**Kick-off: cart-towing transport robot, with its cart**

Our customer is a start-up that rents transport robots to small food-packing plants. It needs its first ten units working with users this year, and expects ten a year after that.

The robot takes cartons from the packing lines to a palletiser. One load is twelve cartons of 390 x 286 x 258 mm, 200 kg in all, on a cart that we also design. The robot must fetch a cart by itself, know which one it has, tow it at 0.5 m/s, back it into a bay and leave it there.

- Robot and loaded cart together: at most 1,650 mm long, 700 mm wide and 1,400 mm high, because they pass under a conveyor. They must turn round within a 2.5 m circle.
- Robot and empty cart: at most 200 kg, for the plants' small goods lift.
- Floors are level, with door sills 10 mm high, sloped 1 in 5.
- The plants have 24 V chargers. Continuous electrical rating is 550 W, with four hours of work between charges.
- Routes are marked by coloured tape on the ceiling, and stopping places by magnetic markers in the floor. Both are already there.
- People walk the same aisles, so ISO 3691-4 applies. The robot must announce itself, and staff must be able to read and change its job while standing.
- If power fails, one person must be able to free the cart and roll the robot aside.
- Outer surfaces are wiped daily with a damp cloth and mild detergent.

Build cost should stay under €35,000 for one robot and one cart. The maker is a small sheet-metal and machine shop. There is no money for moulds or press dies, and two fitters assemble everything by hand.

**Design reasoning**

## What the train has to push and stop

I budget 135 kg for the robot and 25 kg for the cart, so the loaded train weighs 360 kg. With a rolling drag of 2 percent and a start at 0.4 m/s², it needs 71 + 144 = 215 N, or 11 N m at each of two 200 mm wheels. A pair of cart castors on a 1 in 5 sill adds about 220 N for a moment.

Turning is harder than pulling, because the loaded castors must swivel and scrub. I estimate 97 N m of yaw for that, still to be tested.

## Holding the cart so that it can be reversed

A drawbar is the simple coupling. Within 1,650 mm it leaves about 230 mm between robot and cart, and the cart's corner, 307 mm off centre, touches the robot at 37 degrees. It also folds up in reverse. I therefore grip the cart rigidly in yaw and let all its castors swivel, so that the train moves as one vehicle.

Two driven wheels on one axle line under the robot turn the train about the middle of that line. The cart's far corner lies 1.10 m away, which makes a circle of 2.2 m. One steered drive wheel would take two servos as well, and would leave the train free to swing about it, because every other wheel is a castor.

## Keeping weight on the driven tyres

The front castors swivel 268 mm ahead of the axle. I estimate that this leaves 62 percent of the robot's weight, 820 N, on the drive wheels. At a friction of 0.6 they pull 490 N, and with 243 mm from the centre line to each wheel they give 120 N m of yaw. That is a thin margin over 97.

The rear castors hang on a sprung arm with a shock absorber. Fixed ones would lift the drive wheels when they stood on a sill. The arm gives about 17 mm.

## Fitting two drives between the wheels

A speed of 0.5 m/s is 48 rpm, so a 3,000 rpm motor needs 62.5 to 1. The gearbox face lies 143 mm from the centre line. Motor, brake and encoder are 136 mm long together, so in line they leave 7 mm for a gearbox, or 40 mm if the robot used the full 700 mm of width. The motors therefore stand upright on bought right-angle gearboxes of 25 to 1, and a spur pair of 20 and 50 teeth does the rest.

Each 0.64 N m motor gives 0.64 x 62.5 x 0.8 = 32 N m at the wheel. The yaw estimate takes 20. The axle runs in two 6205 bearings, one in a milled 6061 case and one in its cover, so the gearbox carries no wheel load. With 500 N on a wheel 44.5 mm outside the outer bearing, the 25 mm axle sees about 15 MPa. Gears are case-hardened 16MnCr5. The case is drilled on both long faces, so one part serves left and right.

## A hook that a small actuator can hold

Two rollers enter between flared guides on the cart, and its 25 mm bar enters a mouth in two 8 mm cheeks. A hook draws the bar against two acetal pads 80 mm either side of centre. I size the hook for 530 N of pull, which covers a heavier robot, and 150 N m of yaw about one pad: 530 + 150/0.08 = 2,400 N.

An actuator pushing level on the hook's tail would need 2,400 x 28/32 = 2,100 N. I use two links that stand at 78 degrees to the actuator when shut. They carry 2,400 x 28/37.6 = 1,790 N, of which a fifth, 360 N, reaches the screw. A self-locking 1,000 N actuator holds that without power.

The gripper swings 7 degrees on two trunnions, about 29 mm at the bar. The robot's front castors on a sill lower the bar by about 13 mm, and the cart's front castors raise it by about 11, so both together still fit.

## Carrying twelve cartons under the conveyor

Three tiers are 774 mm high, and four would not pass under the conveyor. The deck stands at 478 mm. It is 2 mm stainless sheet on six cross tubes of 20 x 20 x 1.5. The castors carry 56 kg each on average, and up to about 64, of their rated 75. The lower rim, a 19 x 2 tube, takes about 300 N from each front post, 122 mm from a castor's cross tube: 37 N m over 412 mm³ is 90 MPa, where 304 yields at about 210.

## Power that leaves the robot like a drawer

Electronics take about 120 W and steady driving about 60 W. Two sealed 12 V, 65 Ah lead-acid batteries hold 1,560 Wh. At 60 percent use that is about five hours. Lithium would be lighter, but it costs more, and the robot needs weight on its tyres.

The batteries stand in a drawer behind the front door, and a blind-mate plug connects them as it shuts. Drawn out, 42 kg hangs ahead of the front castors. The drawer's handle therefore folds down into a prop that ends 4 mm above the floor. A catch must hold the drawer where the prop can just swing down, and free it only once the prop is down. How the prop frees it, and whether the robot stands firmly until then, is still to be worked out.

## People around a 360 kg train

The bumper holds tape switches 8 mm behind its face. The spring brakes, gear friction and rolling drag could give about 540 N, but braking tips weight onto the front castors. I estimate that 480 N stays on the drive wheels, so at a friction of 0.6 the train gets 290 + 71 = 360 N, or 1.0 m/s². From 0.2 m/s, with 0.1 s of response, it stops in 40 mm. The front pad has 46 mm of foam behind its switch, and foam never presses quite flat, so 40 mm is too much to ask of it. From 0.5 m/s the train needs about 175 mm, which no bumper of this depth gives. Full speed is therefore allowed only behind a clear scanner field. Behind a cut-back field the robot creeps at 0.1 m/s, not 0.2: it then stops in 10 + 5 = 15 mm, which is to be tested, but docking takes longer. One scanner looks ahead, and two look rearward under the cart.

Four stop buttons cut the drive torque and set the brakes. A pull knob opens both brakes by cable, and a 6 mm key through the gripper's cover winds the hook open.

The fixed head carries a touch screen, two loudspeakers and an upward camera for the ceiling tape. A sensor bar 25 mm above the floor reads the markers. A reader on the tail reads each cart's tag.

## Making ten without tooling

Moulded covers would need moulds. Painted sheet chips, and rusts under daily wiping. The skins of the hood, head and skirts are 1.2 mm 304, laser-cut, rolled or bent, welded and polished. The tail and gripper covers are of 1.5 mm 304, at some extra cost, because painted ones would need touching up. That asks for flat sheets, single curves and straight bends only.

The chassis is an 8 mm S235 plate with 2 mm bands welded round its front and sides and a frame of 25 mm square tube bolted on. Threads and dowel holes in the plate are made after welding. Hood and chassis are separate weldments, so 3.8 mm is left between the bands and the hood's inside, and shims take up the gap at the hood's lower ties. Pins are turned, and the bumper pads are routed from foam.

## Cables, assembly and service

Control cables run from an aluminium plate on rubber mounts, along the posts. Leads to the head and rear panel hang in loops, so both come off still plugged in.

The chassis gets its rear arm and castors, then the bench-built drives and the scanners. The frame, tail cover, gripper, drawer and electronics follow. The hood is lowered over them, then come rear panel, head, skirts and bumper. A wheel comes off sideways once its skirt is removed.

## Check against the brief

- **200 kg payload:** met by calculation for a standing load. Shocks on sills and fatigue of the cart's welds are still to be worked out.
- **0.5 m/s:** met ahead, behind a full scanner field. Reverse is held to 0.3, and cut-back fields to 0.1.
- **Size:** met, at 1,477 mm long, 634 wide and 1,252 high over the cartons.
- **2.5 m circle:** met for space, at 2.2 m. Grip for turning is to be tested.
- **200 kg mass:** not shown, because 160 kg is only a budget. The robot may exceed its share, so the parts' masses must be added up from the model before release, and it is to be weighed.
- **10 mm sills:** met when rolling ahead, with 71 + 220 = 291 N of the 490 N of grip. Starting on a sill takes 435 N, and backing over one shifts weight from the drive wheels to the front castors; the grip for both must be worked out before release.
- **24 V:** met, by two 12 V batteries in series. The customer must still tell us whether the plants' chargers suit sealed lead-acid batteries and our socket.
- **550 W:** met by calculation. Nameplates add up to about 544 W without the loudspeakers, and motor losses take that over 550. The servo drivers are therefore set to draw at most 150 W each in continuous work, of which steady driving needs only about 60 W for both. With 144 W for the other units and 10 W for the loudspeakers that makes 300 + 144 + 10 = 454 W, and leaves 96 W for the brakes and the converters' losses; to be measured.
- **Four hours:** about five calculated; to be tested.
- **Ceiling tape, floor markers and cart identity:** sensors fitted; to be tested.
- **Fetching and leaving a cart:** to be tested.
- **ISO 3691-4:** missed, because the drawer can be opened with its prop up. The rest is to be assessed and tested.
- **Announcements and screen:** fitted; loudness and legibility to be tested.
- **Power failure:** both releases are there; the push against the geared motors is to be tested.
- **Wiping:** met for the stainless skin and the tail and gripper covers. The foam bumper is to be tested. Missed for the gripper's painted base, cheeks and posts, and for the 14 mm of painted band that shows between bumper and hood: these must become stainless or be covered.
- **€35,000:** not costed; all parts and hours must be priced before release. Lead-acid batteries and parts without moulds or dies serve it.

One weak spot that stays open is the yaw margin. If the test finds too little grip, more weight must go onto the drive wheels. I do not accept a robot that tips easily if the drawer is opened with its prop left up.

The model that follows does not have the drawer's catch yet. It must be in before we release the robot, because people could be hurt without it.

design.py (build123d, millimetres) builds the pieces and their assembly, and ends with product, the parts list, where each made piece names the folder of its shop programs. Its other words: bodies: what moves as one, the first standing still; joins: how the copies of a body hold; joints: a tree, each at 0 in the pose drawn; stops: copies that meet at the end of a range; loops: pins that close a linkage; couples: gears, screws, belts and cables; followers: pushed along until they touch; rolls: how it runs on the floor; springs: their two ends; cables: drawn only; order: each copy with the way it comes from, and how far; show: about six seconds of the product at work; along: threaded on before the wire is fixed; carries: the load of its use; yearly: how many are made in a year; spec: the ratings, loads, sizes and flows of such a product; drives: what moves each axis; tools: tool points with their payload; unit: two parts of one bought reducer or screw. Part 1 of 5:

FILE: design.py
"""Cart-towing transport robot with its cart. +x is rearward, -y the robot's left; the origin is on the floor between the drive wheels."""

import functools
import math

from build123d import *


# Hood
SKIN, SKIN_BEND = 1.2, 1.5
EDGE_BREAK = 0.2  # brushed off the cut edges of the large sheets that a hand meets
ARC_X = 48  # centre of every arc of the front
SHELL_R, SHELL_Y, SHELL_BACK, SHELL_LOW = 400, 270, 60, 286
DECK_Z, SHOULDER, BROW_X = 928, 20, -265
ROOM_R, ROOM_Y, ROOM_Z = SHELL_R - SKIN, SHELL_Y - SKIN, DECK_Z - SKIN
EAVES_Z = ROOM_Z - SHOULDER
PANEL_X = SHELL_BACK - SKIN
PANEL_FLANGE, PANEL_LOW = 28, 263
PANEL_SCREW_Y, PANEL_SCREW_Z = 253, (320, 600, 880)
DOOR_ANGLE, DOOR_LOW, DOOR_TOP, DOOR_GAP = 31, 365, 795, 1.5
DOOR_STOP_FROM, DOOR_STOP_TO = 29.3, 34
HINGE_Z, HINGE_L, HINGE_LEAF, HINGE_T, KNUCKLE = (435, 728), 50, 20, 1.5, 7
HINGE_HOLE_X, HINGE_HOLE_PITCH = 12, 32
LATCH_ANGLE, LATCH_Z, LATCH_D, LATCH_FLATS, LATCH_CAM = 26, (459, 741), 16, 14, 40
HATCH_X, HATCH_Z, HATCH_W, HATCH_H, HATCH_INSET, HATCH_LAP = -166, 467, 124, 142, 8, 15
NAME_X, NAME_Z, NAME_W, NAME_H, NAME_T = -25, 333, 58, 30, 1
STOP_Y, STOP_DOWN, PANEL_HOLE = 179, 30, 22.3  # IEC 60947-5-1 hole for 22 mm buttons
DECK_SCREW_X, DECK_SCREW_Y = -257, (-206, 0, 206)  # a row between the brow and the head
GRIP_X, GRIP_Y, GRIP_D, GRIP_NECK, GRIP_H = -227, 232, 38, 28, 115
LOOM_X, LOOM_HOLE = -45, 50
FAN_Z, FAN_S, FAN_T, FAN_PITCH, FAN_BORE, FAN_GUARD_T = 840, 80, 25, 71.5, 76, 2
SWITCH_AT, CHARGE_AT, RESET_AT, RELEASE_AT = (-85, 780), (-85, 710), (-155, 780), (-10, 780)  # x and z on the right panel
RELEASE_DEEP, RELEASE_PULL = 40, 10  # the knob that opens both brakes by hand
REAR_STOP_Y, REAR_STOP_Z = 150, 860
VENT_Z, VENT_PITCH = 330, 10

# Head
HEAD_Y, HEAD_CHIN, HEAD_BROW, HEAD_BACK, HEAD_TOP, HEAD_R = 172, -251, -206, 38, 1228, 30
HEAD_LEAN = math.degrees(math.atan2(HEAD_BROW - HEAD_CHIN, HEAD_TOP - DECK_Z))
HEAD_SCREWS = ((-191, 1197), (-62, 956))
HEAD_BASE_SCREWS = [(x, y) for x in (-185, 12) for y in (-148, 148)]
HEAD_BASE_T, CAMERA_BRACKET_T = 2, 3
BEZEL_W, BEZEL_H, BEZEL_T, BEZEL_UP = 320, 268, 9, 153
GLASS_W, GLASS_H, GLASS_ROOM = 206, 180, 1.5
SCREEN_CUT, SCREEN_SCREWS = (282, 232), (302, 200)
EAR_R, EAR_Y, EAR_Z, EAR_FRONT, EAR_L = 100, 162, 1085, -163, 153
EAR_ANGLE = math.degrees(math.acos((HEAD_Y - EAR_Y) / (EAR_R - SKIN)))
SPEAKER_X, SPEAKER_PITCH, SPEAKER_HOLE = EAR_FRONT + EAR_L / 2, 53, 56
CAMERA_X, HOOD_D, HOOD_H, HOOD_SEAT = -145, 26, 10, 22
CAMERA_S, CAMERA_Z, CAMERA_H, CAMERA_STUD = 29, 1145, 40, (-104, 12)
AERIAL_AT, AERIAL_D = (-4, -152), 10

# Bumper and skirts
HOOD_PLAY = 5  # from the hood's outside to the bands', so that the two weldments go over one another
BAND_T, BAND_R, BAND_Y, BAND_TOP, TAIL_X = 2, SHELL_R - HOOD_PLAY, SHELL_Y - HOOD_PLAY, 298, 160
BAND_ANGLE = math.degrees(math.asin((BAND_Y - BAND_T) / (BAND_R - BAND_T)))
BUMPER_R, BUMPER_Y, BUMPER_LOW, BUMPER_H, BUMPER_FRONT = 455, 317, 225, 47, -304
BUMPER_EDGE, BUMPER_CORNER, BUMPER_NOSE = 10, 12, 22
# Each tape switch stands in a slot just behind its pad's face, and the foam behind it is its overtravel; a sponge strip shuts the slot from below
TAPE_H, TAPE_T, TAPE_FACE, TAPE_LEAD_D, TAPE_LEAD_X = 15, 6, 8, 10, -163
TAPE_IN, TAPE_SLOT = TAPE_FACE + TAPE_T / 2, 2 * TAPE_H
SKIRT_R, SKIRT_Y, SKIRT_LOW, SKIRT_TOP, SKIRT_FRONT, SKIRT_ANGLE = 415, 289, 44, 223, -243, 43.6
ARCH_FOOT, ARCH_SLOPE, ARCH_R, ARCH_TOE = 140, 56, 110, 40
TRIM_W, TRIM_LAP, TRIM_LIP = 5, 8, 4
TAB_T, TAB_W, TAB_HOLE, TAB_ANGLES = 2, 20, 32, (-38, -9, 9, 38)
RIB_X, RIB_T, RIB_ROOT, RIB_SCREW_Z, RIB_THREAD = (-200, 125), 8, 228, 215, 9
STIFFENER_X, STIFFENER_W, STIFFENER_T, STIFFENER_Z, PEG_W, SKIRT_SLIDE = (-230, 142), 16, 3, 58, 5, 10
TAIL_T, TAIL_TOP, TAIL_GAP, TAIL_ARCH, TAIL_NOTCH = 1.5, 261.5, 116, 152, 99  # the gap is for the gripper, the arch for the rear castors, a notch for each rear scanner
TAIL_SCREW_Y, TAIL_THREAD = (-247, -124, 124, 247), 10
READER_AT = (228, 218)  # y and z on the tail cover

# Chassis and frame
CHASSIS_LOW, CHASSIS_T = 172, 8
CHASSIS_TOP = CHASSIS_LOW + CHASSIS_T
TUBE, TUBE_WALL, TUBE_R = 25, 2, 3
POST_X, POST_Y = (-200, 37), 202
FOOT_T, FOOT_BOLTS, FOOT_W = 6, (42, 62), 28
TOP_T, TONGUE_W, TONGUE_END = 6, 12, 5
POST_LOW, POST_TOP = CHASSIS_TOP + FOOT_T, ROOM_Z - TOP_T
INNER_Y = POST_Y - TUBE / 2
RAIL_Z, RIVET_NUT_HOLE, RIVET_NUT_HEAD = (342, 364), 6, 1
TIE_T, TIE_H, TIE_END = 5, 30, 262  # the hood's lower fixing, on each rear post; it is tapped from the hood's hole on fitting
TIE_SHIM, TIE_SHIM_T = (36, 24), 3  # chosen from 1 to 6 on fitting
SLIDE_PLATE_T, SLIDE_PLATE_LOW, SLIDE_PLATE_H = 5, 375, 150

# Drive units; z runs outward along the axle from the case's joint face
WHEEL_D, WHEEL_W, HUB_D, HUB_WEB, HUB_DISH = 200, 50, 170, 30, 150
AXLE_Z, CASE_Y, WHEEL_ROOM = WHEEL_D / 2, 164, 6
MODULE, PINION_TEETH, GEAR_TEETH, BACKLASH, GEARBOX_RATIO = 2, 20, 50, 0.15, 25
CENTRES = MODULE * (PINION_TEETH + GEAR_TEETH) / 2
CASE_FRONT, CASE_HALF, CASE_T, CASE_CORNER, CASE_EDGE, COVER_T = -118, 72, 51, 8, 0.3, 21
POCKET_DEPTH, GEAR_ROOM, PINION_ROOM, POCKET_NECK = 27, 55, 26, 10
BEARING_BORE, BEARING_D, BEARING_W = 25, 52, 15  # 6205
SEAL_BORE, SEAL_D, SEAL_W = 30, 47, 7  # DIN 3760
SPIGOT_D, FLANGE_S, FLANGE_T, FLANGE_PITCH, OUTPUT_D = 50, 90, 10, 72, 18  # the gearbox's flange
GEAR_BORE, GEAR_L, GEAR_BOSS, GEAR_BOSS_D, COLLAR_D = 28, 24, 4, 34, 32
PINION_FROM, PINION_FACE, PINION_TO, PINION_HUB, PINION_SCREW_Z = -11, 3, 25, 34, -4
WHEEL_Z = 54
AXLE_END, CAP_D, CAP_T, LOCK_WASHER_T = WHEEL_Z + HUB_WEB - 1, 40, 5, 2.5
GEAR_KEY, WHEEL_KEY, PINION_KEY = (8, 7, 20), (8, 7, 25), (6, 6, 32)  # DIN 6885 A
KEY_DEPTH, HUB_KEY_DEPTH, PINION_KEY_DEPTH, PINION_HUB_KEY_DEPTH, KEYWAY_R = 4, 3.3, 3.5, 2.8, 0.5
GEAR_KEY_Z, WHEEL_KEY_Z, PINION_KEY_Z = GEAR_L / 2, WHEEL_Z + HUB_WEB / 2 - 1, 6
HUB_HOLES, HUB_HOLE_D, HUB_HOLE_R = 8, 25, 52
COVER_SCREWS = [(x, y) for x in (-106, -38, 30) for y in (-61, 61)]
COVER_DOWELS = ((-108, 0), (63, 0))
DOWEL_SLOT, DOWEL_SLOT_DEPTH = (8, 6.03), 11  # the rear dowel places the cover; the front one only clocks it, in a slot that points at the rear one
CASE_BOLTS, CASE_DOWELS = ((-88, 13), (-88, 37), (0, 37), (52, 13)), ((-60, 37), (28, 37))
GEARBOX_SCREWS = [(-CENTRES + i * FLANGE_PITCH / 2, j * FLANGE_PITCH / 2) for i in (-1, 1) for j in (-1, 1)]
MOTOR_S, MOTOR_BACK, MOTOR_UP, MOTOR_L, BRAKE_L, ENCODER_L = 60, 85, 60, 85, 29, 22
MOTOR_Y = CASE_Y - COVER_T - MOTOR_BACK
LEVER_PIVOT, LEVER_L = (32, 7), 28  # the brake's release lever: out from the motor's axis and up from the brake's foot; from there to its cable

# Castors
CASTOR_D, CASTOR_W, CASTOR_H, CASTOR_TRAIL = 75, 25, 100, 30
CASTOR_TREAD_R = 18  # a hard crowned tread stands on a spot of 7, so that the drive wheels' grip swings the loaded castors round
CASTOR_PLATE, CASTOR_PLATE_T, CASTOR_HOLES = (77, 67), 2.5, (61.5, 51.5)
# The front pair stands so far ahead that the drive wheels keep over half of the weight; the sprung and damped rear pair stops tipping and rides over sills of 15
FRONT_CASTOR_X, FRONT_CASTOR_Y, REAR_CASTOR_X, REAR_CASTOR_Y = -268, 108, 190, 72
BRACKET_T, STOOL_L, STOOL_W = 4, 96, 76
ARM_PIVOT, ARM_Y, ARM_END, HANGER_W, HANGER_BOLT_Y = (-6, 130), 120, 232, 36, (-90, -55, 55, 90)
SPRING_X, SPRING_Y, SPRING_D, SPRING_WIRE, SPRING_POST_D, SPRING_STEM_D = 128, 92, 34, 3.5, 25, 14
ARM_RISE, ARM_PLAY, SPRING_FREE, SPRING_COILS, HANGER_BORE, STOP_WASHER_T = 13, 0.6, 71, 5.5, 12.05, 1.5
SPRING_L = CHASSIS_LOW - CASTOR_H - BRACKET_T
DAMPER_D, DAMPER_L, DAMPER_STROKE, DAMPER_CAP, DAMPER_NUT_T = 14, 78, 15, 8, 7

# Scanners and floor sensor
SCANNER_X, SCANNER_S, SCANNER_Z, SCANNER_H = -340, 80, 93, 52  # the front one stands in the skirt's arch, and sees past the bumper's corners
SCANNER_SCREWS, SCANNER_SCREW_Z, SCANNER_PLUG = (-8, 18), 27, (10, 16, 16)  # from the scanner's axis and its window's root
SCANNER_BRACKET, SCANNER_BOLT, SCANNER_WAY_D, SCANNER_DROP = (-20, 60), (50, 25), 16, CHASSIS_LOW - SCANNER_Z  # the bolts stand behind the scanner, where a driver reaches them
REAR_SCANNER_X, REAR_SCANNER_Y = 165, 182  # two look rearward at ankle height, under the gripper and the cart; each sees into the shadows that the castors cast for the other
FLOOR_BAR_X, FLOOR_BAR_TOP, FLOOR_BAR_SCREW_Y, FLOOR_HANGER_Y, FLOOR_HANGER_SCREW_Y = -131, 47, 70, 100, 116

# Battery drawer
SLIDE_L, SLIDE_H, SLIDE_T, SLIDE_FRONT, SLIDE_Z = 300, 45, 12.7, -262, 400
SLIDE_HOLES, DRAWER_HOLES = (87, 183, 279), (35, 140, 245)
TRAY_T, TRAY_FRONT, TRAY_BACK, TRAY_LOW, TRAY_SIDE, TRAY_END = 2, -266, 9, 372, 80, 36
TRAY_Y = INNER_Y - SLIDE_T
BATTERY, BATTERY_X, BATTERY_GAP, TERMINAL_X, TERMINAL_Y = (260, 167, 205), -127, 8, -25, 50
BATTERY_Y, BATTERY_TOP = (BATTERY[1] + BATTERY_GAP) / 2, TRAY_LOW + TRAY_T + BATTERY[2]
TERMINAL_S, TERMINAL_H, TERMINAL_THREAD, BOOT_T, POWER_LEAD = 22, 18, 10, 3, 8
# The drawer is drawn out by its prop, which then folds down to a stop past plumb, just off the floor, and keeps the robot from tipping forward
PROP_OUT, PROP_Z, PROP_L, PROP_LEAN, PROP_PAST = 16, 392, 378, 6, 2.5
PROP_X, PROP_SWING = TRAY_FRONT - PROP_OUT, 180 - PROP_LEAN + PROP_PAST
PROP_W, PROP_T, PROP_BORE, PROP_SPUR, PROP_STOP, PROP_GRIP_D, PROP_GRIP_L = 24, 8, 8.2, 10, 14, 20, 120
PROP_BRACKET_T, PROP_BRACKET_H, PROP_STUD_Y, WAVE_T, WAVE_GAP = 3, 28, (32, 54), 0.5, 0.7  # two wave washers hold it where it is left
PROP_BRACKET_Y = PROP_T / 2 + WAVE_GAP
STRAP_X, STRAP_W, STRAP_SCREW_Z, STRAP_WASHER_T = -110, 40, 440, 1
PLUG_Z, PLUG_L, PLUG_W, PLUG_H, PLUG_FLANGE_T, PLUG_SCREW_Y, SOCKET_SCREW_Y = 395, 20, 62, 30, 4, 42, 41
CONTACT_Y, CONTACT_D, CONTACT_L, PILOT_Y, PILOT_D, PILOT_L = 10, 8, 11, 23, 6, 18  # the pilots enter first, and draw the plug into line
PLUG_BUSH_D, PLUG_BUSH_L, PLUG_WASHER_T = 12, 4.2, 1.2  # on its rubber bushes the plug floats 1.5 each way

# Electrics: y and z on the plate, then width, height and depth
PLATE_T, PLATE_W, PLATE_H, PLATE_Z, MOUNT_D, MOUNT_Z = 5, 434, 260, 750, 20, (640, 860)
PLATE_BACK = POST_X[0] - TUBE / 2 - MOUNT_D
PLATE_FRONT = PLATE_BACK - PLATE_T
DRIVER_AT, DRIVER = ((-135, 790), (135, 790)), (70, 120, 40)
CONTACTOR_AT, CONTACTOR = ((-62, 810), (-8, 810)), (45, 70, 70)
RELAY_AT, RELAY = (58, 805), (68, 95, 105)
BLOCK_AT, BLOCK = (0, 660), (130, 36, 32)
CONVERTER_AT, CONVERTER = ((-130, 670), (130, 670)), (75, 55, 30)
COMPUTER_AT, COMPUTER = (-75, 775), (170, 120, 55)
RADIO_AT, RADIO = (-75, 660), (80, 40, 25)
EAR, EAR_T, SOCKET_H = 12, 2, 8  # the mounting ears and sockets of these units
BOARD_AT, BOARD, BOARD_HOLES, BOARD_UP = (118, 770), (120, 100, 1.6), (110, 90), 7
BOARD_PLUGS = {name: (20 * (k % 5) - 40, 38 if k < 5 else -38) for k, name in enumerate((
    "safety", "fan", "link", "supply", "drive", "open", "shut", "cart", "floor", "actuator"))}
WAY_AT, WAY_D = (28, 715), 30

GRIPPER_T, GRIPPER_FRONT, GRIPPER_END, GRIPPER_Y, GRIPPER_GAP = 8, -8, 304, 82, 10
GRIPPER_LOW = CHASSIS_TOP + GRIPPER_GAP
GRIPPER_TOP = GRIPPER_LOW + GRIPPER_T
BAR_X, BAR_Z, BAR_D = 320, 215, 25
HITCH_X, HITCH_Y, HITCH_PLAY, TRUNNION_COLLAR, TRUNNION_L = 75, 66, 0.5, (18, 2), 10
HITCH_T, HITCH_W, HITCH_FOOT, HITCH_BOLT_Y, HITCH_BOLT_PITCH = 5, 56, 112, 97, 32
HITCH_LEG = HITCH_Y + TRUNNION_COLLAR[1] + HITCH_PLAY + 1 + HITCH_T  # the outer face of a bracket's leg
GRIPPER_BOLTS = [(HITCH_X + i * HITCH_BOLT_PITCH / 2, side * HITCH_BOLT_Y) for side in (-1, 1) for i in (-1, 1)]
BALANCE_X, BALANCE_Y, BALANCE_D, BALANCE_WIRE, BALANCE_COILS = 22, 50, 25, 2.5, 5  # two springs on its nose carry its weight; their nuts set it level
BALANCE_L, BALANCE_FREE, BALANCE_WASHER_T, BALANCE_BORE, BALANCE_STUD = 36, 49, 3, 8.4, 80
BALANCE_FLANGE, BALANCE_SPIGOT, BALANCE_SPIGOT_L = 28, BALANCE_D - 2 * BALANCE_WIRE - 0.5, 5  # a spigot centres each end of a spring
SEAT_T, SEAT_PILOT, SEAT_PILOT_L, SEAT_BORE = 2, 19, 4, 15  # the lower one is pressed into the base, and swings clear of the stud
MOUTH_PLAY, MOUTH_ROOT, MOUTH_FLARE, MOUTH_END, MOUTH_RISE, LIP_T = 1, 286, 346, 370, 11, 6  # the cheeks close over and under the tow bar
PIVOT, HOOK_T, HOOK_TAIL, HOOK_TAIL_ANGLE = (262, 243), 20, 45, 45
LINK_L, LINK_W, LINK_T, LINK_Y, LINK_BORE = 57, 26, 8, 11.1, 11.96
CROSS_Z, STROKE, ACTUATOR_L, ACTUATOR_ROD, ACTUATOR_MOTOR_UP = 219, 50, 155, 22, 38
OVERRUN = 2  # from where the actuator's end switches stop it to the slots' ends
TAIL = (PIVOT[0] - HOOK_TAIL * math.cos(math.radians(HOOK_TAIL_ANGLE)), PIVOT[1] + HOOK_TAIL * math.sin(math.radians(HOOK_TAIL_ANGLE)))
LINK_ANGLE = math.degrees(math.asin((TAIL[1] - CROSS_Z) / LINK_L))
CROSS_X = TAIL[0] - LINK_L * math.cos(math.radians(LINK_ANGLE))
ANCHOR_X = CROSS_X - ACTUATOR_L - STROKE
CHEEK_Y, CHEEK_T, CHEEK_RISE = 20.6, 8, 18  # CHEEK_RISE: from a pin to the edge above it
PIN_D, PIN_HEAD, PIN_HEAD_T, PIN_END, RUN = 12, 24, 3, 3, 0.06  # RUN: play of a running fit, off the shaft
CLIP_D, CLIP_T, CLIP_SLOT, WASHER_T = 11.5, 1, 1.1, 2.5  # DIN 471 12 x 1 on an ISO 7089 washer
BUSH_D, BUSH_L, BUSH_FLANGE = 14, 9, 20
SPACER_D, SPACER_L = 18, 9.3  # welded to the cheeks, and reamed in line with them
SLOT_W, SLIDER_L = 20, 7.8
ROLLER_X, ROLLER_Y, ROLLER_D, ROLLER_H, ROLLER_COLLAR, ROLLER_SPIGOT = 283, 125, 40, 22, (18, 2), 10
PAD_Y, PAD, PAD_SCREWS, PAD_SINK = 80, (36, 20, 19), 18, 8  # a post is fillet-welded on both faces, and its pad ends above the weld
SHIM_T = 1  # chosen from 0.2 to 2 on fitting, so that the tow bar just turns between hook and pads
PAD_X = BAR_X - BAR_D / 2 - PAD[2] - SHIM_T
SENSOR_D, SENSOR_L, SENSOR_GAP = 8, 30, 1.5
SENSOR_X, SENSOR_Z = (180, 233), 240  # open and shut: a link covers each at that end of the stroke
CART_SENSOR_D, CART_SENSOR_L, CART_SENSOR_GAP, LUG_Y = 18, 45, 6, 46
GUARD_Y, GUARD_TOP, GUARD_END, GUARD_T, GUARD_LIP, GUARD_NOSE = 54, 296, 366, 1.5, 240, 268
GUARD_SCREWS = [(x, y) for x in (180, 236) for y in (-66, 66)]
WINDER_X, WINDER_UP, WINDER_D, WINDER_KEY, WINDER_HOLE = 112, 69, 22, 6, 14  # the actuator's hand winder, from its rear pin: a hexagon key through the cover opens the hook without power

# Cart
RIM_D, RIM_WALL, RIM_R, RIM_FRONT, RIM_BACK, RIM_Z = 19, 2, 30, 228, 1060, (160, 471)
PLUG_GRIP = 0.25  # a side, by which the soft end plugs are larger than the rim's bore
CART_TUBE, CART_WALL, CART_TUBE_R, CART_Y = 20, 1.5, 2, 288
RIM_Y, CART_MID = CART_Y + RIM_D / 2, (RIM_FRONT + RIM_BACK) / 2
CART_POST_X, CART_DECK_Z, CART_DECK, CART_DECK_T = (278, 660, 1022), 478, (808, 574), 2
CART_LOW, CART_TOP = RIM_Z[0] - CART_TUBE / 2, CART_DECK_Z - CART_DECK_T
UPPER_Z = CART_TOP - CART_TUBE / 2
SHORT_RUNGS = [(CART_POST_X[0], RIM_Z[0]), (CART_POST_X[1], RIM_Z[0]), (CART_POST_X[2], 227), *[(x, UPPER_Z) for x in CART_POST_X], (RIM_FRONT + (RIM_D + CART_TUBE) / 2, UPPER_Z)]
LONG_RUNGS = [(400, RIM_Z[0]), (905, RIM_Z[0]), (465, UPPER_Z), (835, UPPER_Z)]
CART_CASTOR_X, CART_CASTOR_Y, CART_STOOL_L, CART_STOOL_T = (355, 900), 246, 130, 3
APRON_LOW, APRON_H, APRON_T = 78, 76, 2
GUIDE_T, GUIDE_H, GUIDE_FROM, GUIDE_TO, GUIDE_R, GUIDE_ANGLE, GUIDE_FLARE = 6, 46, 280, 410, 60, 20, 90
GUIDE_FOOT_X, GUIDE_FOOT_W, GUIDE_FOOT_T = (283, 400), 40, 4
GUIDE_PLAY = 1  # a side, for the welded cart
GUIDE_Y = ROLLER_Y + ROLLER_D / 2 + GUIDE_PLAY
TAG_PLATE_W, TAG_PLATE_LOW, TAG_PLATE_T = 114, 268, 2
TAG_X, TAG_LOW, TAG_HOLDER, TAG_CARD, TAG_SCREWS = 356, 262, (108, 112, 16), (60, 140, 2), (-37, 37)
IC_TAG, TAG_LUG_W, TAG_LUG_TOP = (50, 25, 6), 60, READER_AT[1] + 20  # on the lower rim's front, 32 from the reader when coupled
CARTON, CARTON_X = (390, 286, 258), 637

# Standard parts
PITCH = {3: 0.5, 4: 0.7, 5: 0.8, 6: 1, 8: 1.25, 10: 1.5}
CLEAR = {3: 3.4, 4: 4.5, 5: 5.5, 6: 6.6, 8: 9, 10: 11}
DOWEL_PRESS, KEY_PRESS = 0.02, 0.02  # off the hole that grips a dowel, and off a shaft's keyseat
CLINCH_HOLE, FLUSH_HOLE = {3: 4.2, 4: 5.4}, 7.4
UP, DOWN = (Align.CENTER, Align.CENTER, Align.MIN), (Align.CENTER, Align.CENTER, Align.MAX)
X, Y, Z = Vector(1, 0, 0), Vector(0, 1, 0), Vector(0, 0, 1)
SIDES = (-1, 1)


def seat(at, way, x_way=None):
    """The place at a point with z along way."""
    return Plane(at, x_dir=x_way, z_dir=way).location


def on_arc(angle, z, r=SHELL_R):
    """The place on an arc of the front, so many degrees to the right of straight ahead: z outward, y up."""
    s, c = math.sin(math.radians(angle)), math.cos(math.radians(angle))
    return seat((ARC_X - r * c, r * s, z), (-c, s, 0), (-s, -c, 0))


def on_side(side, x, y, z):
    """The place on an upright face that looks left (-1) or right (1): z outward, x rearward."""
    return seat((x, side * y, z), side * Y, X)


def on_back(x, y, z):
    """The place on a face that looks rearward: y up."""
    return seat((x, y, z), X, Y)


def on_front(x, y, z):
    """The place on a face that looks forward: y up."""
    return seat((x, y, z), -X, -Y)


def under(x, y, z):
    """The place on a face that looks down."""
    return seat((x, y, z), -Z, X)


def across(x, y, z):
    """The place for a piece drawn in side view: x rearward, y up, z to the left."""
    return seat((x, y, z), -Y, X)


def side_sheet(side, y, t):
    """The place for a sheet drawn in side view, its outer face y from the centre line."""
    return across(0, side * y + t * (side < 0), 0)


def grid(wide, long, z=0):
    return [Pos(i * wide / 2, j * long / 2, z) for i in SIDES for j in SIDES]


def corner_x(r, y):
    """Where an arc of the front meets a flat side."""
    return ARC_X - math.sqrt(r * r - y * y)


def tilt(along, below, then):
    """The angle through which a point, so far along from a pivot and below it, turns until it lies then below it."""
    return round(math.degrees(math.asin(then / math.hypot(along, below)) - math.atan2(below, along)), 2)


FLIP = Rot(180, 0, 0)
BROW = seat((BROW_X, 0, ROOM_Z), (-1, 0, 1), -Y)
FACE = on_front(HEAD_CHIN, 0, DECK_Z) * Rot(-HEAD_LEAN, 0, 0) * Pos(0, BEZEL_UP, 0)
STOPS = [place * Rot(0, 0, 90) for place in (*[BROW * Pos(-side * STOP_Y, -STOP_DOWN, SKIN) for side in SIDES], *[on_back(SHELL_BACK, side * REAR_STOP_Y, REAR_STOP_Z) for side in SIDES])]
CONTROLS = [on_side(1, x, SHELL_Y, z) for x, z in (SWITCH_AT, CHARGE_AT, RESET_AT, RELEASE_AT)]
SEAM_ANGLE = DOOR_ANGLE + math.degrees(DOOR_GAP / 2 / SHELL_R)
LEAF_ANGLE = math.degrees(math.atan2(HINGE_HOLE_X, SHELL_R + KNUCKLE / 2))
FIXED_LEAVES = [on_arc(-SEAM_ANGLE - LEAF_ANGLE, z) for z in HINGE_Z]
DOOR_LEAVES = [on_arc(-SEAM_ANGLE + LEAF_ANGLE, z) for z in HINGE_Z]
FIXED_LEAF_HOLES = [leaf * Pos(0, s * HINGE_HOLE_PITCH / 2) for leaf in FIXED_LEAVES for s in SIDES]
DOOR_LEAF_HOLES = [leaf * Pos(0, s * HINGE_HOLE_PITCH / 2) for leaf in DOOR_LEAVES for s in SIDES]
LATCHES = [on_arc(LATCH_ANGLE, z) for z in LATCH_Z]
HATCH = on_side(-1, HATCH_X, SHELL_Y, HATCH_Z)
HATCH_HOLES = grid(HATCH_W - 2 * HATCH_INSET, HATCH_H - 2 * HATCH_INSET)
POSTS = [(x, side * POST_Y) for x in POST_X for side in SIDES]
FEET = [Pos(x, y, CHASSIS_TOP) * Rot(0, 0, 180 * (x < 0)) for x, y in POSTS]
TABS = [on_arc(a, CHASSIS_LOW, SKIRT_R - SKIN) for a in TAB_ANGLES]
SCANNERS = [Pos(SCANNER_X, 0, SCANNER_Z), *[Pos(REAR_SCANNER_X, side * REAR_SCANNER_Y, SCANNER_Z) * Rot(0, 0, 180) for side in SIDES]]
SCANNER_BOLTS = [scanner * Pos(SCANNER_BOLT[0], side * SCANNER_BOLT[1], SCANNER_DROP) for scanner in SCANNERS for side in SIDES]
SCANNER_PLUG_X = (SCANNER_S + SCANNER_PLUG[0]) / 2
DRIVES = [on_side(side, 0, CASE_Y, AXLE_Z) for side in SIDES]
GEARBOXES = [seat((-CENTRES, side * (CASE_Y - COVER_T), AXLE_Z), side * Y, -side * X) for side in SIDES]
MOTORS = [on_side(side, -CENTRES, MOTOR_Y, AXLE_Z + MOTOR_UP) * Rot(90 * side, 0, 0) * Rot(0, 0, 90 * side) for side in SIDES]
BRAKES = [Pos(-CENTRES, side * MOTOR_Y, AXLE_Z + MOTOR_UP + MOTOR_L) * Rot(0, 0, 90) for side in SIDES]  # both with their levers forward
PINIONS = [drive * Pos(-CENTRES, 0) * Rot(0, 0, 180 / PINION_TEETH) for drive in DRIVES]
CASTOR_AT = [*[(FRONT_CASTOR_X, side * FRONT_CASTOR_Y) for side in SIDES], *[(REAR_CASTOR_X, side * REAR_CASTOR_Y) for side in SIDES], *[(x, side * CART_CASTOR_Y) for x in CART_CASTOR_X for side in SIDES]]
CASTORS = [Pos(x, y, CASTOR_H) for x, y in CASTOR_AT]
SLIDES = [on_side(-side, SLIDE_FRONT, -INNER_Y, SLIDE_Z) for side in SIDES]
PROP_STUDS = [on_front(TRAY_FRONT, side * y, PROP_Z) for side in SIDES for y in PROP_STUD_Y]
PINS_AT = [(ANCHOR_X, CROSS_Z), PIVOT, (CROSS_X, CROSS_Z)]
SPEAKERS = [on_side(-side, SPEAKER_X, SKIN - HEAD_Y, EAR_Z) for side in SIDES]
REAR_UNITS = [*[(at, DRIVER) for at in DRIVER_AT], *[(at, CONTACTOR) for at in CONTACTOR_AT], (RELAY_AT, RELAY), (BLOCK_AT, BLOCK), *[(at, CONVERTER) for at in CONVERTER_AT]]
FRONT_UNITS = [(COMPUTER_AT, COMPUTER), (RADIO_AT, RADIO)]
REAR_EARS = [(y, z + s * (size[1] + EAR) / 2) for (y, z), size in REAR_UNITS for s in SIDES]
FRONT_EARS = [(y, z + s * (size[1] + EAR) / 2) for (y, z), size in FRONT_UNITS for s in SIDES]
MOUNTS = [(side * POST_Y, z) for side in SIDES for z in MOUNT_Z]
STANDOFFS = [(BOARD_AT[0] + p.position.X, BOARD_AT[1] + p.position.Y) for p in grid(*BOARD_HOLES)]

# Holes that are drilled after cutting: x, y, size
CHASSIS_TAPS = [
    *[(*tuple((foot * Pos(x, 0)).position)[:2], 8) for foot in FEET for x in FOOT_BOLTS],
    *[(ARM_PIVOT[0], y, 8) for y in HANGER_BOLT_Y],
    *[(SPRING_X, side * SPRING_Y, 6) for side in SIDES],
    *[(x, y, 8) for x, y in GRIPPER_BOLTS],
    *[(BALANCE_X, side * BALANCE_Y, 8) for side in SIDES],
    *[(*tuple(bolt.position)[:2], 6) for bolt in SCANNER_BOLTS],
    *[(FLOOR_BAR_X, side * FLOOR_HANGER_SCREW_Y, 5) for side in SIDES],
    *[(*tuple((tab * Pos(0, 0, -TAB_HOLE)).position)[:2], 5) for tab in TABS],
]
CHASSIS_DOWELS = [(x, side * (CASE_Y + z), 8) for side in SIDES for x, z in CASE_DOWELS]
TOP_TAPS = [*[(x, y, 6) for x, y in POSTS + HEAD_BASE_SCREWS], *[(GRIP_X, side * GRIP_Y, 8) for side in SIDES], *[(DECK_SCREW_X, y, 4) for y in DECK_SCREW_Y]]
SLIDE_PLATE_TAPS = [(SLIDE_FRONT + x, SLIDE_Z, 4) for x in SLIDE_HOLES]


def folded(line, t, r):
    """The section of a bent sheet along its centre line; r is the inside radius of all bends, or one for each."""
    points = [Vector(p) for p in line]
    ways = [(b - a).normalized() for a, b in zip(points, points[1:])]
    lefts = [Z.cross(w) for w in ways]
    mitres = [lefts[0], *((a + b) / (1 + a.dot(b)) for a, b in zip(lefts, lefts[1:])), lefts[-1]]
    radii = r if isinstance(r, tuple) else (r,) * len(line)
    with BuildSketch() as section:
        with BuildLine():
            Polyline(*(p - m * t / 2 for p, m in zip(points, mitres)), *[p + m * t / 2 for p, m in zip(points, mitres)][::-1], close=True)
        make_face()
        for point, mitre, a, b, radius in zip(points[1:], mitres[1:], ways, ways[1:], radii):
            inward = mitre * math.copysign(t / 2, a.cross(b).Z)
            fillet(section.vertices().sort_by_distance(point + inward)[0], radius)
            fillet(section.vertices().sort_by_distance(point - inward)[0], radius + t)
    return section.sketch


def channel(y, low, top, t, r):
    """A U of sheet, y to each side over the outside, its web's outer face at low and its legs' ends at top."""
    web = low + math.copysign(t / 2, top - low)
    return folded([(t / 2 - y, top), (t / 2 - y, web), (y - t / 2, web), (y - t / 2, top)], t, r)


def hat(y, brim, crown, foot, t, r):
    """A U with its legs turned outward to brim; the crown's and the brims' outer faces lie at crown and foot."""
    step = math.copysign(t / 2, foot - crown)
    half = [(y - t / 2, crown + step), (y - t / 2, foot - step), (brim, foot - step)]
    return folded([(-a, b) for a, b in half[::-1]] + half, t, r)


def d_shape(r, y, back):
    """The robot's plan: an arc in front and two flat sides."""
    with BuildSketch() as plan:
        with BuildLine():
            ThreePointArc((corner_x(r, y), y), (ARC_X - r, 0), (corner_x(r, y), -y))
            Polyline((corner_x(r, y), -y), (back, -y), (back, y), (corner_x(r, y), y))
        make_face()
    return plan.sketch


def sector(inner, outer, start, end, centre=(ARC_X, 0)):
    """A piece of a ring about the front's centre, between two angles from straight ahead."""
    with BuildSketch() as ring:
        with BuildLine():
            a, b = (CenterArc(centre, r, 180 - end, end - start) for r in (inner, outer))
            Line(a @ 0, b @ 0)
            Line(a @ 1, b @ 1)
        make_face()
    return ring.sketch


def between(x0, y0, x1, y1, r=0, mode=Mode.ADD):
    """A rectangle from corner to corner, in the sketch at hand."""
    with Locations(((x0 + x1) / 2, (y0 + y1) / 2)):
        if r:
            RectangleRounded(abs(x1 - x0), abs(y1 - y0), r, mode=mode)
        else:
            Rectangle(abs(x1 - x0), abs(y1 - y0), mode=mode)


def holes(d, *places):
    """Round holes in the sketch at hand."""
    with Locations(*places):
        Circle(d / 2, mode=Mode.SUBTRACT)


def pierce(d, *places, reach=6):
    """Holes square through a wall of the part at hand."""
    with Locations(*places):
        Cylinder(d / 2, 2 * reach, mode=Mode.SUBTRACT)


def blind(d, depth, *places):
    """Drilled holes with a point of 140 degrees, in the part at hand."""
    with Locations(*places):
        Cylinder(d / 2, depth, align=DOWN, mode=Mode.SUBTRACT)
        with Locations((0, 0, -depth)):
            Cone(0, d / 2, d / 2 * math.tan(math.radians(20)), align=DOWN, mode=Mode.SUBTRACT)


def tapped(d, depth, *places):
    """Blind threads, drilled three pitches deeper."""
    blind(round(d - PITCH[d] + 0.01, 1), depth + 3 * PITCH[d], *places)
    with Locations(*places):
        Cylinder(d / 2, depth, align=DOWN, mode=Mode.SUBTRACT)


def turned(*outline):
    """Revolves an outline of (radius, z) about z into the part at hand."""
    with BuildSketch(Plane.XZ) as section:
        Polygon(*outline, align=None)
    revolve(section.sketch, Axis.Z)


def break_edges(sheet, t, size, where=lambda point: True):
    """Chamfers the outline and the openings of the sheet at hand on both sides. Round holes stay square for their screws, nuts and bushes; a size of 0 leaves the piece as the laser cuts it."""
    if size:
        normals = {}
        for face in sheet.faces():
            for edge in face.edges():
                if not edge.is_closed and abs(edge.length - t) > 0.01 and where(edge @ 0.5):
                    normals.setdefault(edge, []).append(face.normal_at(edge @ 0.5))
        chamfer([edge for edge, pair in normals.items() if pair[0].dot(pair[-1]) < 0.5], size)


def ring_outline(bore, d, low, high, edge=0.5):
    """A plain ring's section, its four edges chamfered."""
    a, b = bore / 2, d / 2
    return (a + edge, low), (b - edge, low), (b, low + edge), (b, high - edge), (b - edge, high), (a + edge, high), (a, high - edge), (a, low + edge)


# ---------------------------------------------------------------- Hood

@functools.cache
def hood_room():
    """All that the hood encloses; its sheets lie on the faces of this solid."""
    with BuildPart() as room:
        with BuildSketch(Plane.YZ.offset(SHELL_BACK)) as section:
            between(-ROOM_Y, SHELL_LOW, ROOM_Y, ROOM_Z)
            chamfer(section.vertices().group_by(Axis.Y)[-1], SHOULDER)
            fillet(section.vertices().group_by(Axis.Y)[-1], SKIN_BEND)
        extrude(amount=-SHELL_R - SHELL_BACK)
        with BuildSketch():
            add(d_shape(ROOM_R, ROOM_Y + 10, SHELL_BACK + 10))
        extrude(amount=DECK_Z, mode=Mode.INTERSECT)
        split(bisect_by=Plane(BROW), keep=Keep.BOTTOM)
    return room.part


def make_front_shell(edge=EDGE_BREAK):
    gap = math.degrees(DOOR_GAP / SHELL_R)
    with BuildPart() as shell:
        thicken(hood_room().faces().sort_by(SortBy.AREA).filter_by(GeomType.CYLINDER)[-1], SKIN)
        with BuildSketch(Plane.XY.offset(DOOR_LOW - DOOR_GAP)):
            add(sector(ROOM_R - 5, SHELL_R + 5, -DOOR_ANGLE - gap, DOOR_ANGLE + gap))
        extrude(amount=DOOR_TOP - DOOR_LOW + 2 * DOOR_GAP, mode=Mode.SUBTRACT)
        pierce(CLEAR[4], *FIXED_LEAF_HOLES)
        break_edges(shell, SKIN, edge)
    return shell.part


def make_door(edge=EDGE_BREAK):
    with BuildPart() as door:
        with BuildSketch(Plane.XY.offset(DOOR_LOW)):
            add(sector(ROOM_R, SHELL_R, -DOOR_ANGLE, DOOR_ANGLE))
        extrude(amount=DOOR_TOP - DOOR_LOW)
        pierce(CLEAR[4], *DOOR_LEAF_HOLES)
        with BuildSketch(*[Plane(latch) for latch in LATCHES]):  # two flats keep each barrel from turning
            Circle(LATCH_D / 2 + 0.1)
            Rectangle(2 * LATCH_D, LATCH_FLATS + 0.2, mode=Mode.INTERSECT)
        extrude(amount=3, both=True, mode=Mode.SUBTRACT)
        break_edges(door, SKIN, edge)
    return door.part


def make_door_stop():
    with BuildPart() as stop:
        with BuildSketch(Plane.XY.offset(DOOR_LOW)):
            add(sector(ROOM_R - SKIN, ROOM_R, DOOR_STOP_FROM, DOOR_STOP_TO))
        extrude(amount=DOOR_TOP - DOOR_LOW)
    return stop.part


def make_brow(edge=EDGE_BREAK):
    with BuildPart() as brow:
        thicken(hood_room().faces().filter_by(lambda f: (f.normal_at() - Plane(BROW).z_dir).length < 1e-6)[0], SKIN)
        pierce(PANEL_HOLE, *STOPS[:2])
        break_edges(brow, SKIN, edge)
    return brow.part


def make_deck(edge=EDGE_BREAK):
    with BuildPart() as deck:
        for face in hood_room().faces().filter_by(lambda f: f.normal_at().Z > 0.5 and abs(f.normal_at().X) < 1e-6):
            thicken(face, SKIN)
        for x, y, size in TOP_TAPS:
            pierce(CLEAR[size], (x, y, DECK_Z))
        pierce(LOOM_HOLE, (LOOM_X, 0, DECK_Z))
        break_edges(deck, SKIN, edge, lambda point: point.X > GRIP_X or abs(point.Y) < HEAD_Y)  # the front corners go into the seam with the shell
    return deck.part


def side_panel(side):
    y, x = side * (SHELL_Y - SKIN / 2), PANEL_X - SKIN / 2
    with BuildPart() as panel:
        with BuildSketch(Plane.XY.offset(SHELL_LOW)):
            add(folded([(corner_x(ROOM_R, ROOM_Y), y), (x, y), (x, side * (SHELL_Y - PANEL_FLANGE))], SKIN, SKIN_BEND))
        extrude(amount=EAVES_Z - SHELL_LOW)
        pierce(CLEAR[4], on_back(PANEL_X, side * PANEL_SCREW_Y, PANEL_SCREW_Z[0]))
        pierce(CLINCH_HOLE[4], *[on_back(PANEL_X, side * PANEL_SCREW_Y, z) for z in PANEL_SCREW_Z[1:]])
    return panel.part


def make_right_panel(edge=EDGE_BREAK):
    with BuildPart() as panel:
        add(side_panel(1))
        pierce(PANEL_HOLE, *CONTROLS)
        break_edges(panel, SKIN, edge)
    return panel.part


def make_left_panel(edge=EDGE_BREAK):
    with BuildPart() as panel:
        add(side_panel(-1))
        with BuildSketch(Plane(HATCH)):
            RectangleRounded(HATCH_W - 2 * HATCH_LAP, HATCH_H - 2 * HATCH_LAP, 6)
        extrude(amount=-SKIN, mode=Mode.SUBTRACT)
        pierce(CLINCH_HOLE[4], *[HATCH * hole for hole in HATCH_HOLES])
        break_edges(panel, SKIN, edge)
    return panel.part


def make_hatch():
    with BuildPart() as hatch:
        with BuildSketch():
            RectangleRounded(HATCH_W, HATCH_H, 3)
            holes(CLEAR[4], *HATCH_HOLES)
        extrude(amount=SKIN)
    return hatch.part


def make_name_plate():
    with BuildPart() as plate:
        with BuildSketch():
            RectangleRounded(NAME_W, NAME_H, 2)
        extrude(amount=NAME_T)
    return plate.part


def make_rear_panel(edge=EDGE_BREAK):
    with BuildPart() as panel:
        with BuildSketch() as outline:
            between(0.5 - ROOM_Y, PANEL_LOW, ROOM_Y - 0.5, ROOM_Z - 0.5)
            chamfer(outline.vertices().group_by(Axis.Y)[-1], SHOULDER)
            between(-GUARD_Y - 3, 0, GUARD_Y + 3, GUARD_TOP + 5, 3, Mode.SUBTRACT)
            for side in SIDES:  # clears the bumper's band
                between(side * (BAND_Y - 4), 0, side * SHELL_Y, SHELL_LOW - 10, mode=Mode.SUBTRACT)
            holes(CLEAR[4], *[(side * PANEL_SCREW_Y, z) for side in SIDES for z in PANEL_SCREW_Z], *[Pos(0, FAN_Z) * p for p in grid(FAN_PITCH, FAN_PITCH)])
            holes(PANEL_HOLE, *[(side * REAR_STOP_Y, REAR_STOP_Z) for side in SIDES])
            for k in range(-4, 5):  # the fan's grille
                with Locations((0, FAN_Z + 7.5 * k)):
                    SlotOverall(round(math.sqrt(FAN_BORE**2 - (15 * k) ** 2)) - 2, 4.5, mode=Mode.SUBTRACT)
            with Locations((0, VENT_Z)):
                with GridLocations(260, VENT_PITCH, 2, 4):
                    SlotOverall(100, 4.5, mode=Mode.SUBTRACT)
        extrude(amount=SKIN)
        break_edges(panel, SKIN, edge)
    return panel.part


GRIP_OUTLINE = ((GRIP_NECK / 2, 0), (GRIP_NECK / 2, 14), (GRIP_D / 2, 36), (GRIP_D / 2, GRIP_H))
GRIP_CROWN, GRIP_THREAD = 10, 22


def make_grip():
    with BuildPart() as grip:
        turned((0, 0), *GRIP_OUTLINE, (0, GRIP_H))
        fillet(grip.edges().group_by(Axis.Z)[-1], GRIP_CROWN)
        tapped(8, GRIP_THREAD, under(0, 0, 0))
    return grip.part


# ---------------------------------------------------------------- Head

def make_head_wrap(edge=EDGE_BREAK):
    inward = SKIN / 2 / math.cos(math.radians(HEAD_LEAN))
    face_x = lambda z: HEAD_CHIN + inward + (z - DECK_Z) * math.tan(math.radians(HEAD_LEAN))
    low, top, back = DECK_Z + 0.2, HEAD_TOP - SKIN / 2, HEAD_BACK - SKIN / 2
    with BuildPart() as wrap:
        with BuildSketch(Plane.XZ):
            add(folded([(face_x(low), low), (face_x(top), top), (back, top), (back, low)], SKIN, (SKIN_BEND, HEAD_R - SKIN)))
        extrude(amount=HEAD_Y - SKIN, both=True)
        with BuildSketch(Plane(FACE)):
            RectangleRounded(*SCREEN_CUT, 3)
        extrude(amount=3, both=True, mode=Mode.SUBTRACT)
        pierce(CLEAR[4], *[FACE * p for p in grid(*SCREEN_SCREWS)])
        pierce(HOOD_SEAT + 0.2, (CAMERA_X, 0, HEAD_TOP))
        pierce(AERIAL_D + 0.3, (*AERIAL_AT, HEAD_TOP))
        break_edges(wrap, SKIN, edge)
    return wrap.part


def make_head_side(edge=EDGE_BREAK):
    with BuildPart() as side:
        with BuildSketch() as outline:
            Polygon((HEAD_CHIN, DECK_Z), (HEAD_BACK, DECK_Z), (HEAD_BACK, HEAD_TOP), (HEAD_BROW, HEAD_TOP), align=None)
            fillet(outline.vertices().sort_by_distance((HEAD_BACK, HEAD_TOP))[0], HEAD_R)
            fillet(outline.vertices().sort_by_distance((HEAD_BROW, HEAD_TOP))[0], SKIN_BEND + SKIN)
            holes(CLEAR[4], *HEAD_SCREWS)
            holes(SPEAKER_HOLE, (SPEAKER_X, EAR_Z))
            holes(CLINCH_HOLE[3], *[Pos(SPEAKER_X, EAR_Z) * p for p in grid(SPEAKER_PITCH, SPEAKER_PITCH)])
        extrude(amount=SKIN)
        break_edges(side, SKIN, edge)
    return side.part


def make_ear_band(edge=EDGE_BREAK):
    with BuildPart() as band:
        with BuildSketch():
            add(sector(EAR_R - SKIN, EAR_R, -EAR_ANGLE, EAR_ANGLE, (0, 0)))
        extrude(amount=EAR_L / 2, both=True)
        break_edges(band, SKIN, edge)
    return band.part


def ear_end(slots, edge):
    with BuildPart() as end:
        with BuildSketch():
            Circle(EAR_R - SKIN)
            between(EAR_Y - HEAD_Y, -EAR_R, EAR_R, EAR_R, mode=Mode.SUBTRACT)
            if slots:  # let the loudspeaker's sound out
                with Locations((-EAR_R / 2, 0)):
                    with GridLocations(0, VENT_PITCH, 1, slots):
                        SlotOverall(EAR_R / 2, 4, mode=Mode.SUBTRACT)
        extrude(amount=SKIN / 2, both=True)
        break_edges(end, SKIN, edge)
    return end.part


def make_ear_front(edge=EDGE_BREAK):
    return ear_end(0, edge)


def make_ear_back(edge=EDGE_BREAK):
    return ear_end(7, edge)

def make_head_base():
    (top_x, top_z), t = HEAD_SCREWS[0], HEAD_BASE_T
    front, back, rim = HEAD_CHIN + 26, HEAD_BACK - 13, DECK_Z + 42
    with BuildPart() as base:
        with BuildSketch(Plane.YZ):
            add(channel(HEAD_Y - SKIN, DECK_Z, top_z + 10, t, t))
        extrude(amount=-HEAD_CHIN, both=True)
        with BuildSketch(Plane.XZ):
            Polygon((front, DECK_Z), (back, DECK_Z), (back, rim), (top_x + 31, rim), (top_x + 12, top_z + 10), (top_x - 10, top_z + 10), (front, EAR_Z - 35), align=None)
            holes(CLINCH_HOLE[4], *HEAD_SCREWS)
        extrude(amount=HEAD_Y, both=True, mode=Mode.INTERSECT)
        pierce(CLEAR[6], *[(x, y, DECK_Z) for x, y in HEAD_BASE_SCREWS])
        pierce(5, *[(CAMERA_STUD[0], s * CAMERA_STUD[1], DECK_Z) for s in SIDES])
        pierce(LOOM_HOLE + 14, (LOOM_X, 0, DECK_Z))
    return base.part


CAMERA_SCREW_Z = (CAMERA_Z + 10, CAMERA_Z + 30)


def make_camera_bracket():
    t, foot = CAMERA_BRACKET_T, DECK_Z + HEAD_BASE_T
    x = CAMERA_X + CAMERA_S / 2 + t / 2
    with BuildPart() as bracket:
        with BuildSketch(Plane.XZ):
            add(folded([(x, CAMERA_Z + CAMERA_H), (x, foot + t / 2), (CAMERA_STUD[0] + 12, foot + t / 2)], t, 4))
        extrude(amount=CAMERA_STUD[1] + 10, both=True)
        pierce(CLEAR[5], *[(CAMERA_STUD[0], s * CAMERA_STUD[1], foot) for s in SIDES])
        with BuildSketch(Plane.YZ.offset(x)):  # slots to aim the camera
            with Locations(*[(0, z) for z in CAMERA_SCREW_Z]):
                SlotOverall(8, CLEAR[3])
        extrude(amount=t, both=True, mode=Mode.SUBTRACT)
    return bracket.part


LENS_D, LENS_T, HOOD_BORE, HOOD_SPIGOT = 20, 2, 17, 4


def make_lens_hood():
    with BuildPart() as hood:
        turned((HOOD_BORE / 2, -HOOD_SPIGOT), (HOOD_SEAT / 2 - 0.5, -HOOD_SPIGOT), (HOOD_SEAT / 2, 0.5 - HOOD_SPIGOT), (HOOD_SEAT / 2, 0), (HOOD_D / 2, 0), (HOOD_D / 2, HOOD_H - 0.5),
               (HOOD_D / 2 - 0.5, HOOD_H), (LENS_D / 2 + 0.2, HOOD_H), (LENS_D / 2 + 0.2, HOOD_H - LENS_T - 1), (HOOD_BORE / 2, HOOD_H - LENS_T - 1))
    return hood.part


# ---------------------------------------------------------------- Bumper and skirts

BUMPER_Z = BUMPER_LOW + BUMPER_H / 2
TAPE_Z, STRIP_Z = BUMPER_LOW + TAPE_SLOT - TAPE_H / 2, BUMPER_LOW + TAPE_H / 2


def front_bumper_plan():
    with BuildSketch() as plan:
        add(sector(BAND_R, BUMPER_R, -60, 60))
        Rectangle(2 * BUMPER_R, 2 * BAND_Y - 1, mode=Mode.INTERSECT)
        fillet(plan.vertices(), BUMPER_CORNER)
    return plan.sketch


def side_bumper_plan(side):
    inner, outer = side * BAND_Y, side * BUMPER_Y
    with BuildSketch() as plan:
        between(BUMPER_FRONT, inner, TAIL_X, outer)
        fillet(plan.vertices().sort_by_distance((BUMPER_FRONT, outer))[0], BUMPER_NOSE)
        fillet([plan.vertices().sort_by_distance(p)[0] for p in ((BUMPER_FRONT, inner), (TAIL_X, inner), (TAIL_X, outer))], BUMPER_CORNER)
    return plan.sketch


def front_tape_lines():
    """The centre lines of the front tape switch and of its lead."""
    r, y = BUMPER_R - TAPE_IN, BAND_Y - TAPE_IN - TAPE_T / 2
    with BuildLine() as tape:
        ThreePointArc((corner_x(r, y), y), (ARC_X - r, 0), (corner_x(r, y), -y))
    with BuildLine() as way:
        Line((ARC_X - BAND_R, 0), (ARC_X - r, 0))
    return tape.wire(), way.wire()


def side_tape_lines(side):
    """The centre lines of a side's tape switch, which runs round both corners of its pad, and of its lead."""
    front, back, inner, outer = BUMPER_FRONT + TAPE_IN, TAIL_X - TAPE_IN, side * (BAND_Y + TAPE_IN), side * (BUMPER_Y - TAPE_IN)
    with BuildLine() as tape:
        FilletPolyline((front, inner), (front, outer), (back, outer), (back, inner), radius=BUMPER_NOSE - TAPE_IN)
    with BuildLine() as way:
        Line((TAPE_LEAD_X, side * BAND_Y), (TAPE_LEAD_X, outer))
    return tape.wire(), way.wire()


def grommet_recess(way):
    """The centre line of the recess in a pad for the grommet of its lead."""
    half = (way % 0).cross(Z) * TAPE_LEAD_D / 2
    with BuildLine() as recess:
        Line(way @ 0 - half, way @ 0 + half)
    return recess.wire()


def bumper_pad(plan, lines):
    with BuildPart() as pad:
        extrude(plan, BUMPER_H / 2, both=True)
        fillet(pad.edges().group_by(Axis.Z)[0] + pad.edges().group_by(Axis.Z)[-1], BUMPER_EDGE)
        with BuildSketch(Plane.XY.offset(-BUMPER_H / 2)):  # slots for the tape switch, its lead and the lead's grommet
            for line in (*lines, grommet_recess(lines[1])):
                SlotArc(line, TAPE_T)
        extrude(amount=TAPE_SLOT, mode=Mode.SUBTRACT)
    return pad.part


def make_front_bumper():
    return bumper_pad(front_bumper_plan(), front_tape_lines())


def make_left_bumper():
    return bumper_pad(side_bumper_plan(-1), side_tape_lines(-1))


def make_right_bumper():
    return bumper_pad(side_bumper_plan(1), side_tape_lines(1))


def skirt_view(grow):
    """The front skirt seen from ahead, with its arch; its lower edge moved outward by grow."""
    slope, low = math.radians(ARCH_SLOPE), SKIRT_LOW - grow
    foot = ARCH_FOOT - grow * math.tan(slope / 2)
    apex = low + foot * math.tan(slope)
    with BuildSketch() as view:
        Polygon((-SKIRT_R, low), (-foot, low), (0, apex), (foot, low), (SKIRT_R, low), (SKIRT_R, SHELL_LOW), (-SKIRT_R, SHELL_LOW), align=None)
        fillet(view.vertices().sort_by_distance((0, apex))[0], ARCH_R - grow)
        fillet(view.vertices().sort_by_distance((0, low)).filter_by(lambda v: abs(v.Y - low) < 1e-6)[:2], ARCH_TOE + grow)
    return view.sketch


@functools.cache
def make_front_skirt(edge=EDGE_BREAK):
    with BuildPart() as form:
        with BuildSketch():
            add(sector(SKIRT_R - 10, SKIRT_R - SKIN, -SKIRT_ANGLE, SKIRT_ANGLE))
        extrude(amount=SKIRT_TOP)
        with BuildSketch(Plane.YZ):
            add(skirt_view(0))
        extrude(amount=-SKIRT_R, mode=Mode.INTERSECT)
    with BuildPart() as skirt:
        thicken(form.faces().sort_by(SortBy.AREA)[-2:].sort_by(Axis.X)[0], SKIN)
        break_edges(skirt, SKIN, edge)
    return skirt.part


def make_arch_trim():
    middle = SKIRT_R - SKIN / 2
    with BuildPart() as trim:
        with BuildSketch():
            add(sector(middle - TRIM_W / 2, middle + TRIM_W / 2, 0.05 - SKIRT_ANGLE, SKIRT_ANGLE - 0.05))
        extrude(amount=SKIRT_TOP)
        with BuildSketch(Plane.YZ):
            add(skirt_view(TRIM_LIP))
            add(skirt_view(-TRIM_LAP), mode=Mode.SUBTRACT)
        extrude(amount=-SKIRT_R, mode=Mode.INTERSECT)
        add(make_front_skirt(edge=0), mode=Mode.SUBTRACT)
    return trim.part


def make_side_skirt(edge=EDGE_BREAK):
    with BuildPart() as skirt:
        with BuildSketch():
            between(SKIRT_FRONT, SKIRT_LOW, TAIL_X, SKIRT_TOP)
            holes(CLEAR[4], *[(x, RIB_SCREW_Z) for x in RIB_X])  # under the bumper
        extrude(amount=SKIN)
        break_edges(skirt, SKIN, edge)
    return skirt.part


PEG_Y = SKIRT_Y - STIFFENER_W / 2


def make_skirt_stiffener(edge=EDGE_BREAK):  # the skirt is slid forward, and so locks on the ribs' pegs
    half, inner = RIB_T / 2 + 0.5, SKIRT_Y - STIFFENER_W
    with BuildPart() as stiffener:
        with BuildSketch():
            between(STIFFENER_X[0], inner, STIFFENER_X[1], SKIRT_Y)
            for x in RIB_X:
                between(x - SKIRT_SLIDE - half, inner, x - SKIRT_SLIDE + half, PEG_Y, mode=Mode.SUBTRACT)
                between(x - SKIRT_SLIDE - half, PEG_Y - PEG_W / 2 - 0.4, x + half, PEG_Y + PEG_W / 2 + 0.4, mode=Mode.SUBTRACT)
        extrude(amount=STIFFENER_T / 2, both=True)
        break_edges(stiffener, STIFFENER_T, edge)
    return stiffener.part


def make_skirt_rib():
    top, heel, toe = SKIRT_TOP - 1, STIFFENER_Z + STIFFENER_T, STIFFENER_Z - 2 * STIFFENER_T
    with BuildPart() as rib:
        with BuildSketch():
            Polygon((RIB_ROOT, CHASSIS_LOW), (RIB_ROOT, CHASSIS_LOW - 8), (SKIRT_Y - STIFFENER_W, heel), (SKIRT_Y, heel), (SKIRT_Y, top), (BAND_Y + 1, top), (BAND_Y + 1, CHASSIS_LOW), align=None)
            between(PEG_Y - PEG_W / 2, toe, PEG_Y + PEG_W / 2, heel)
        extrude(amount=RIB_T / 2, both=True)
        tapped(4, RIB_THREAD, on_back(SKIRT_Y, RIB_SCREW_Z, 0))
    return rib.part


TRIM_SECTION = [(-TRIM_W / 2, TRIM_LAP), (-TRIM_W / 2, 1 - TRIM_LIP), (1 - TRIM_W / 2, -TRIM_LIP), (TRIM_W / 2 - 1, -TRIM_LIP), (TRIM_W / 2, 1 - TRIM_LIP),
                (TRIM_W / 2, TRIM_LAP), (SKIN / 2, TRIM_LAP), (SKIN / 2, 0), (-SKIN / 2, 0), (-SKIN / 2, TRIM_LAP)]
SILL_TRIM_L, CORNER_TRIM_L = TAIL_X - SKIRT_FRONT + TRIM_LIP, SKIRT_TOP - SKIRT_LOW - TRIM_LAP


def edge_trim(length):
    with BuildPart() as trim:
        with BuildSketch():
            Polygon(*TRIM_SECTION, align=None)
        extrude(amount=length)
    return trim.part


def make_sill_trim():
    return edge_trim(SILL_TRIM_L)


def make_corner_trim():
    return edge_trim(CORNER_TRIM_L)


def make_skirt_tab():
    with BuildPart() as tab:
        with BuildSketch(Plane.YZ):
            add(folded([(26, -TAB_T / 2), (-TAB_T / 2, -TAB_T / 2), (-TAB_T / 2, -TAB_HOLE - 10)], TAB_T, TAB_T))
        extrude(amount=TAB_W / 2, both=True)
        pierce(CLEAR[5], seat((0, 0, -TAB_HOLE), Y))
    return tab.part
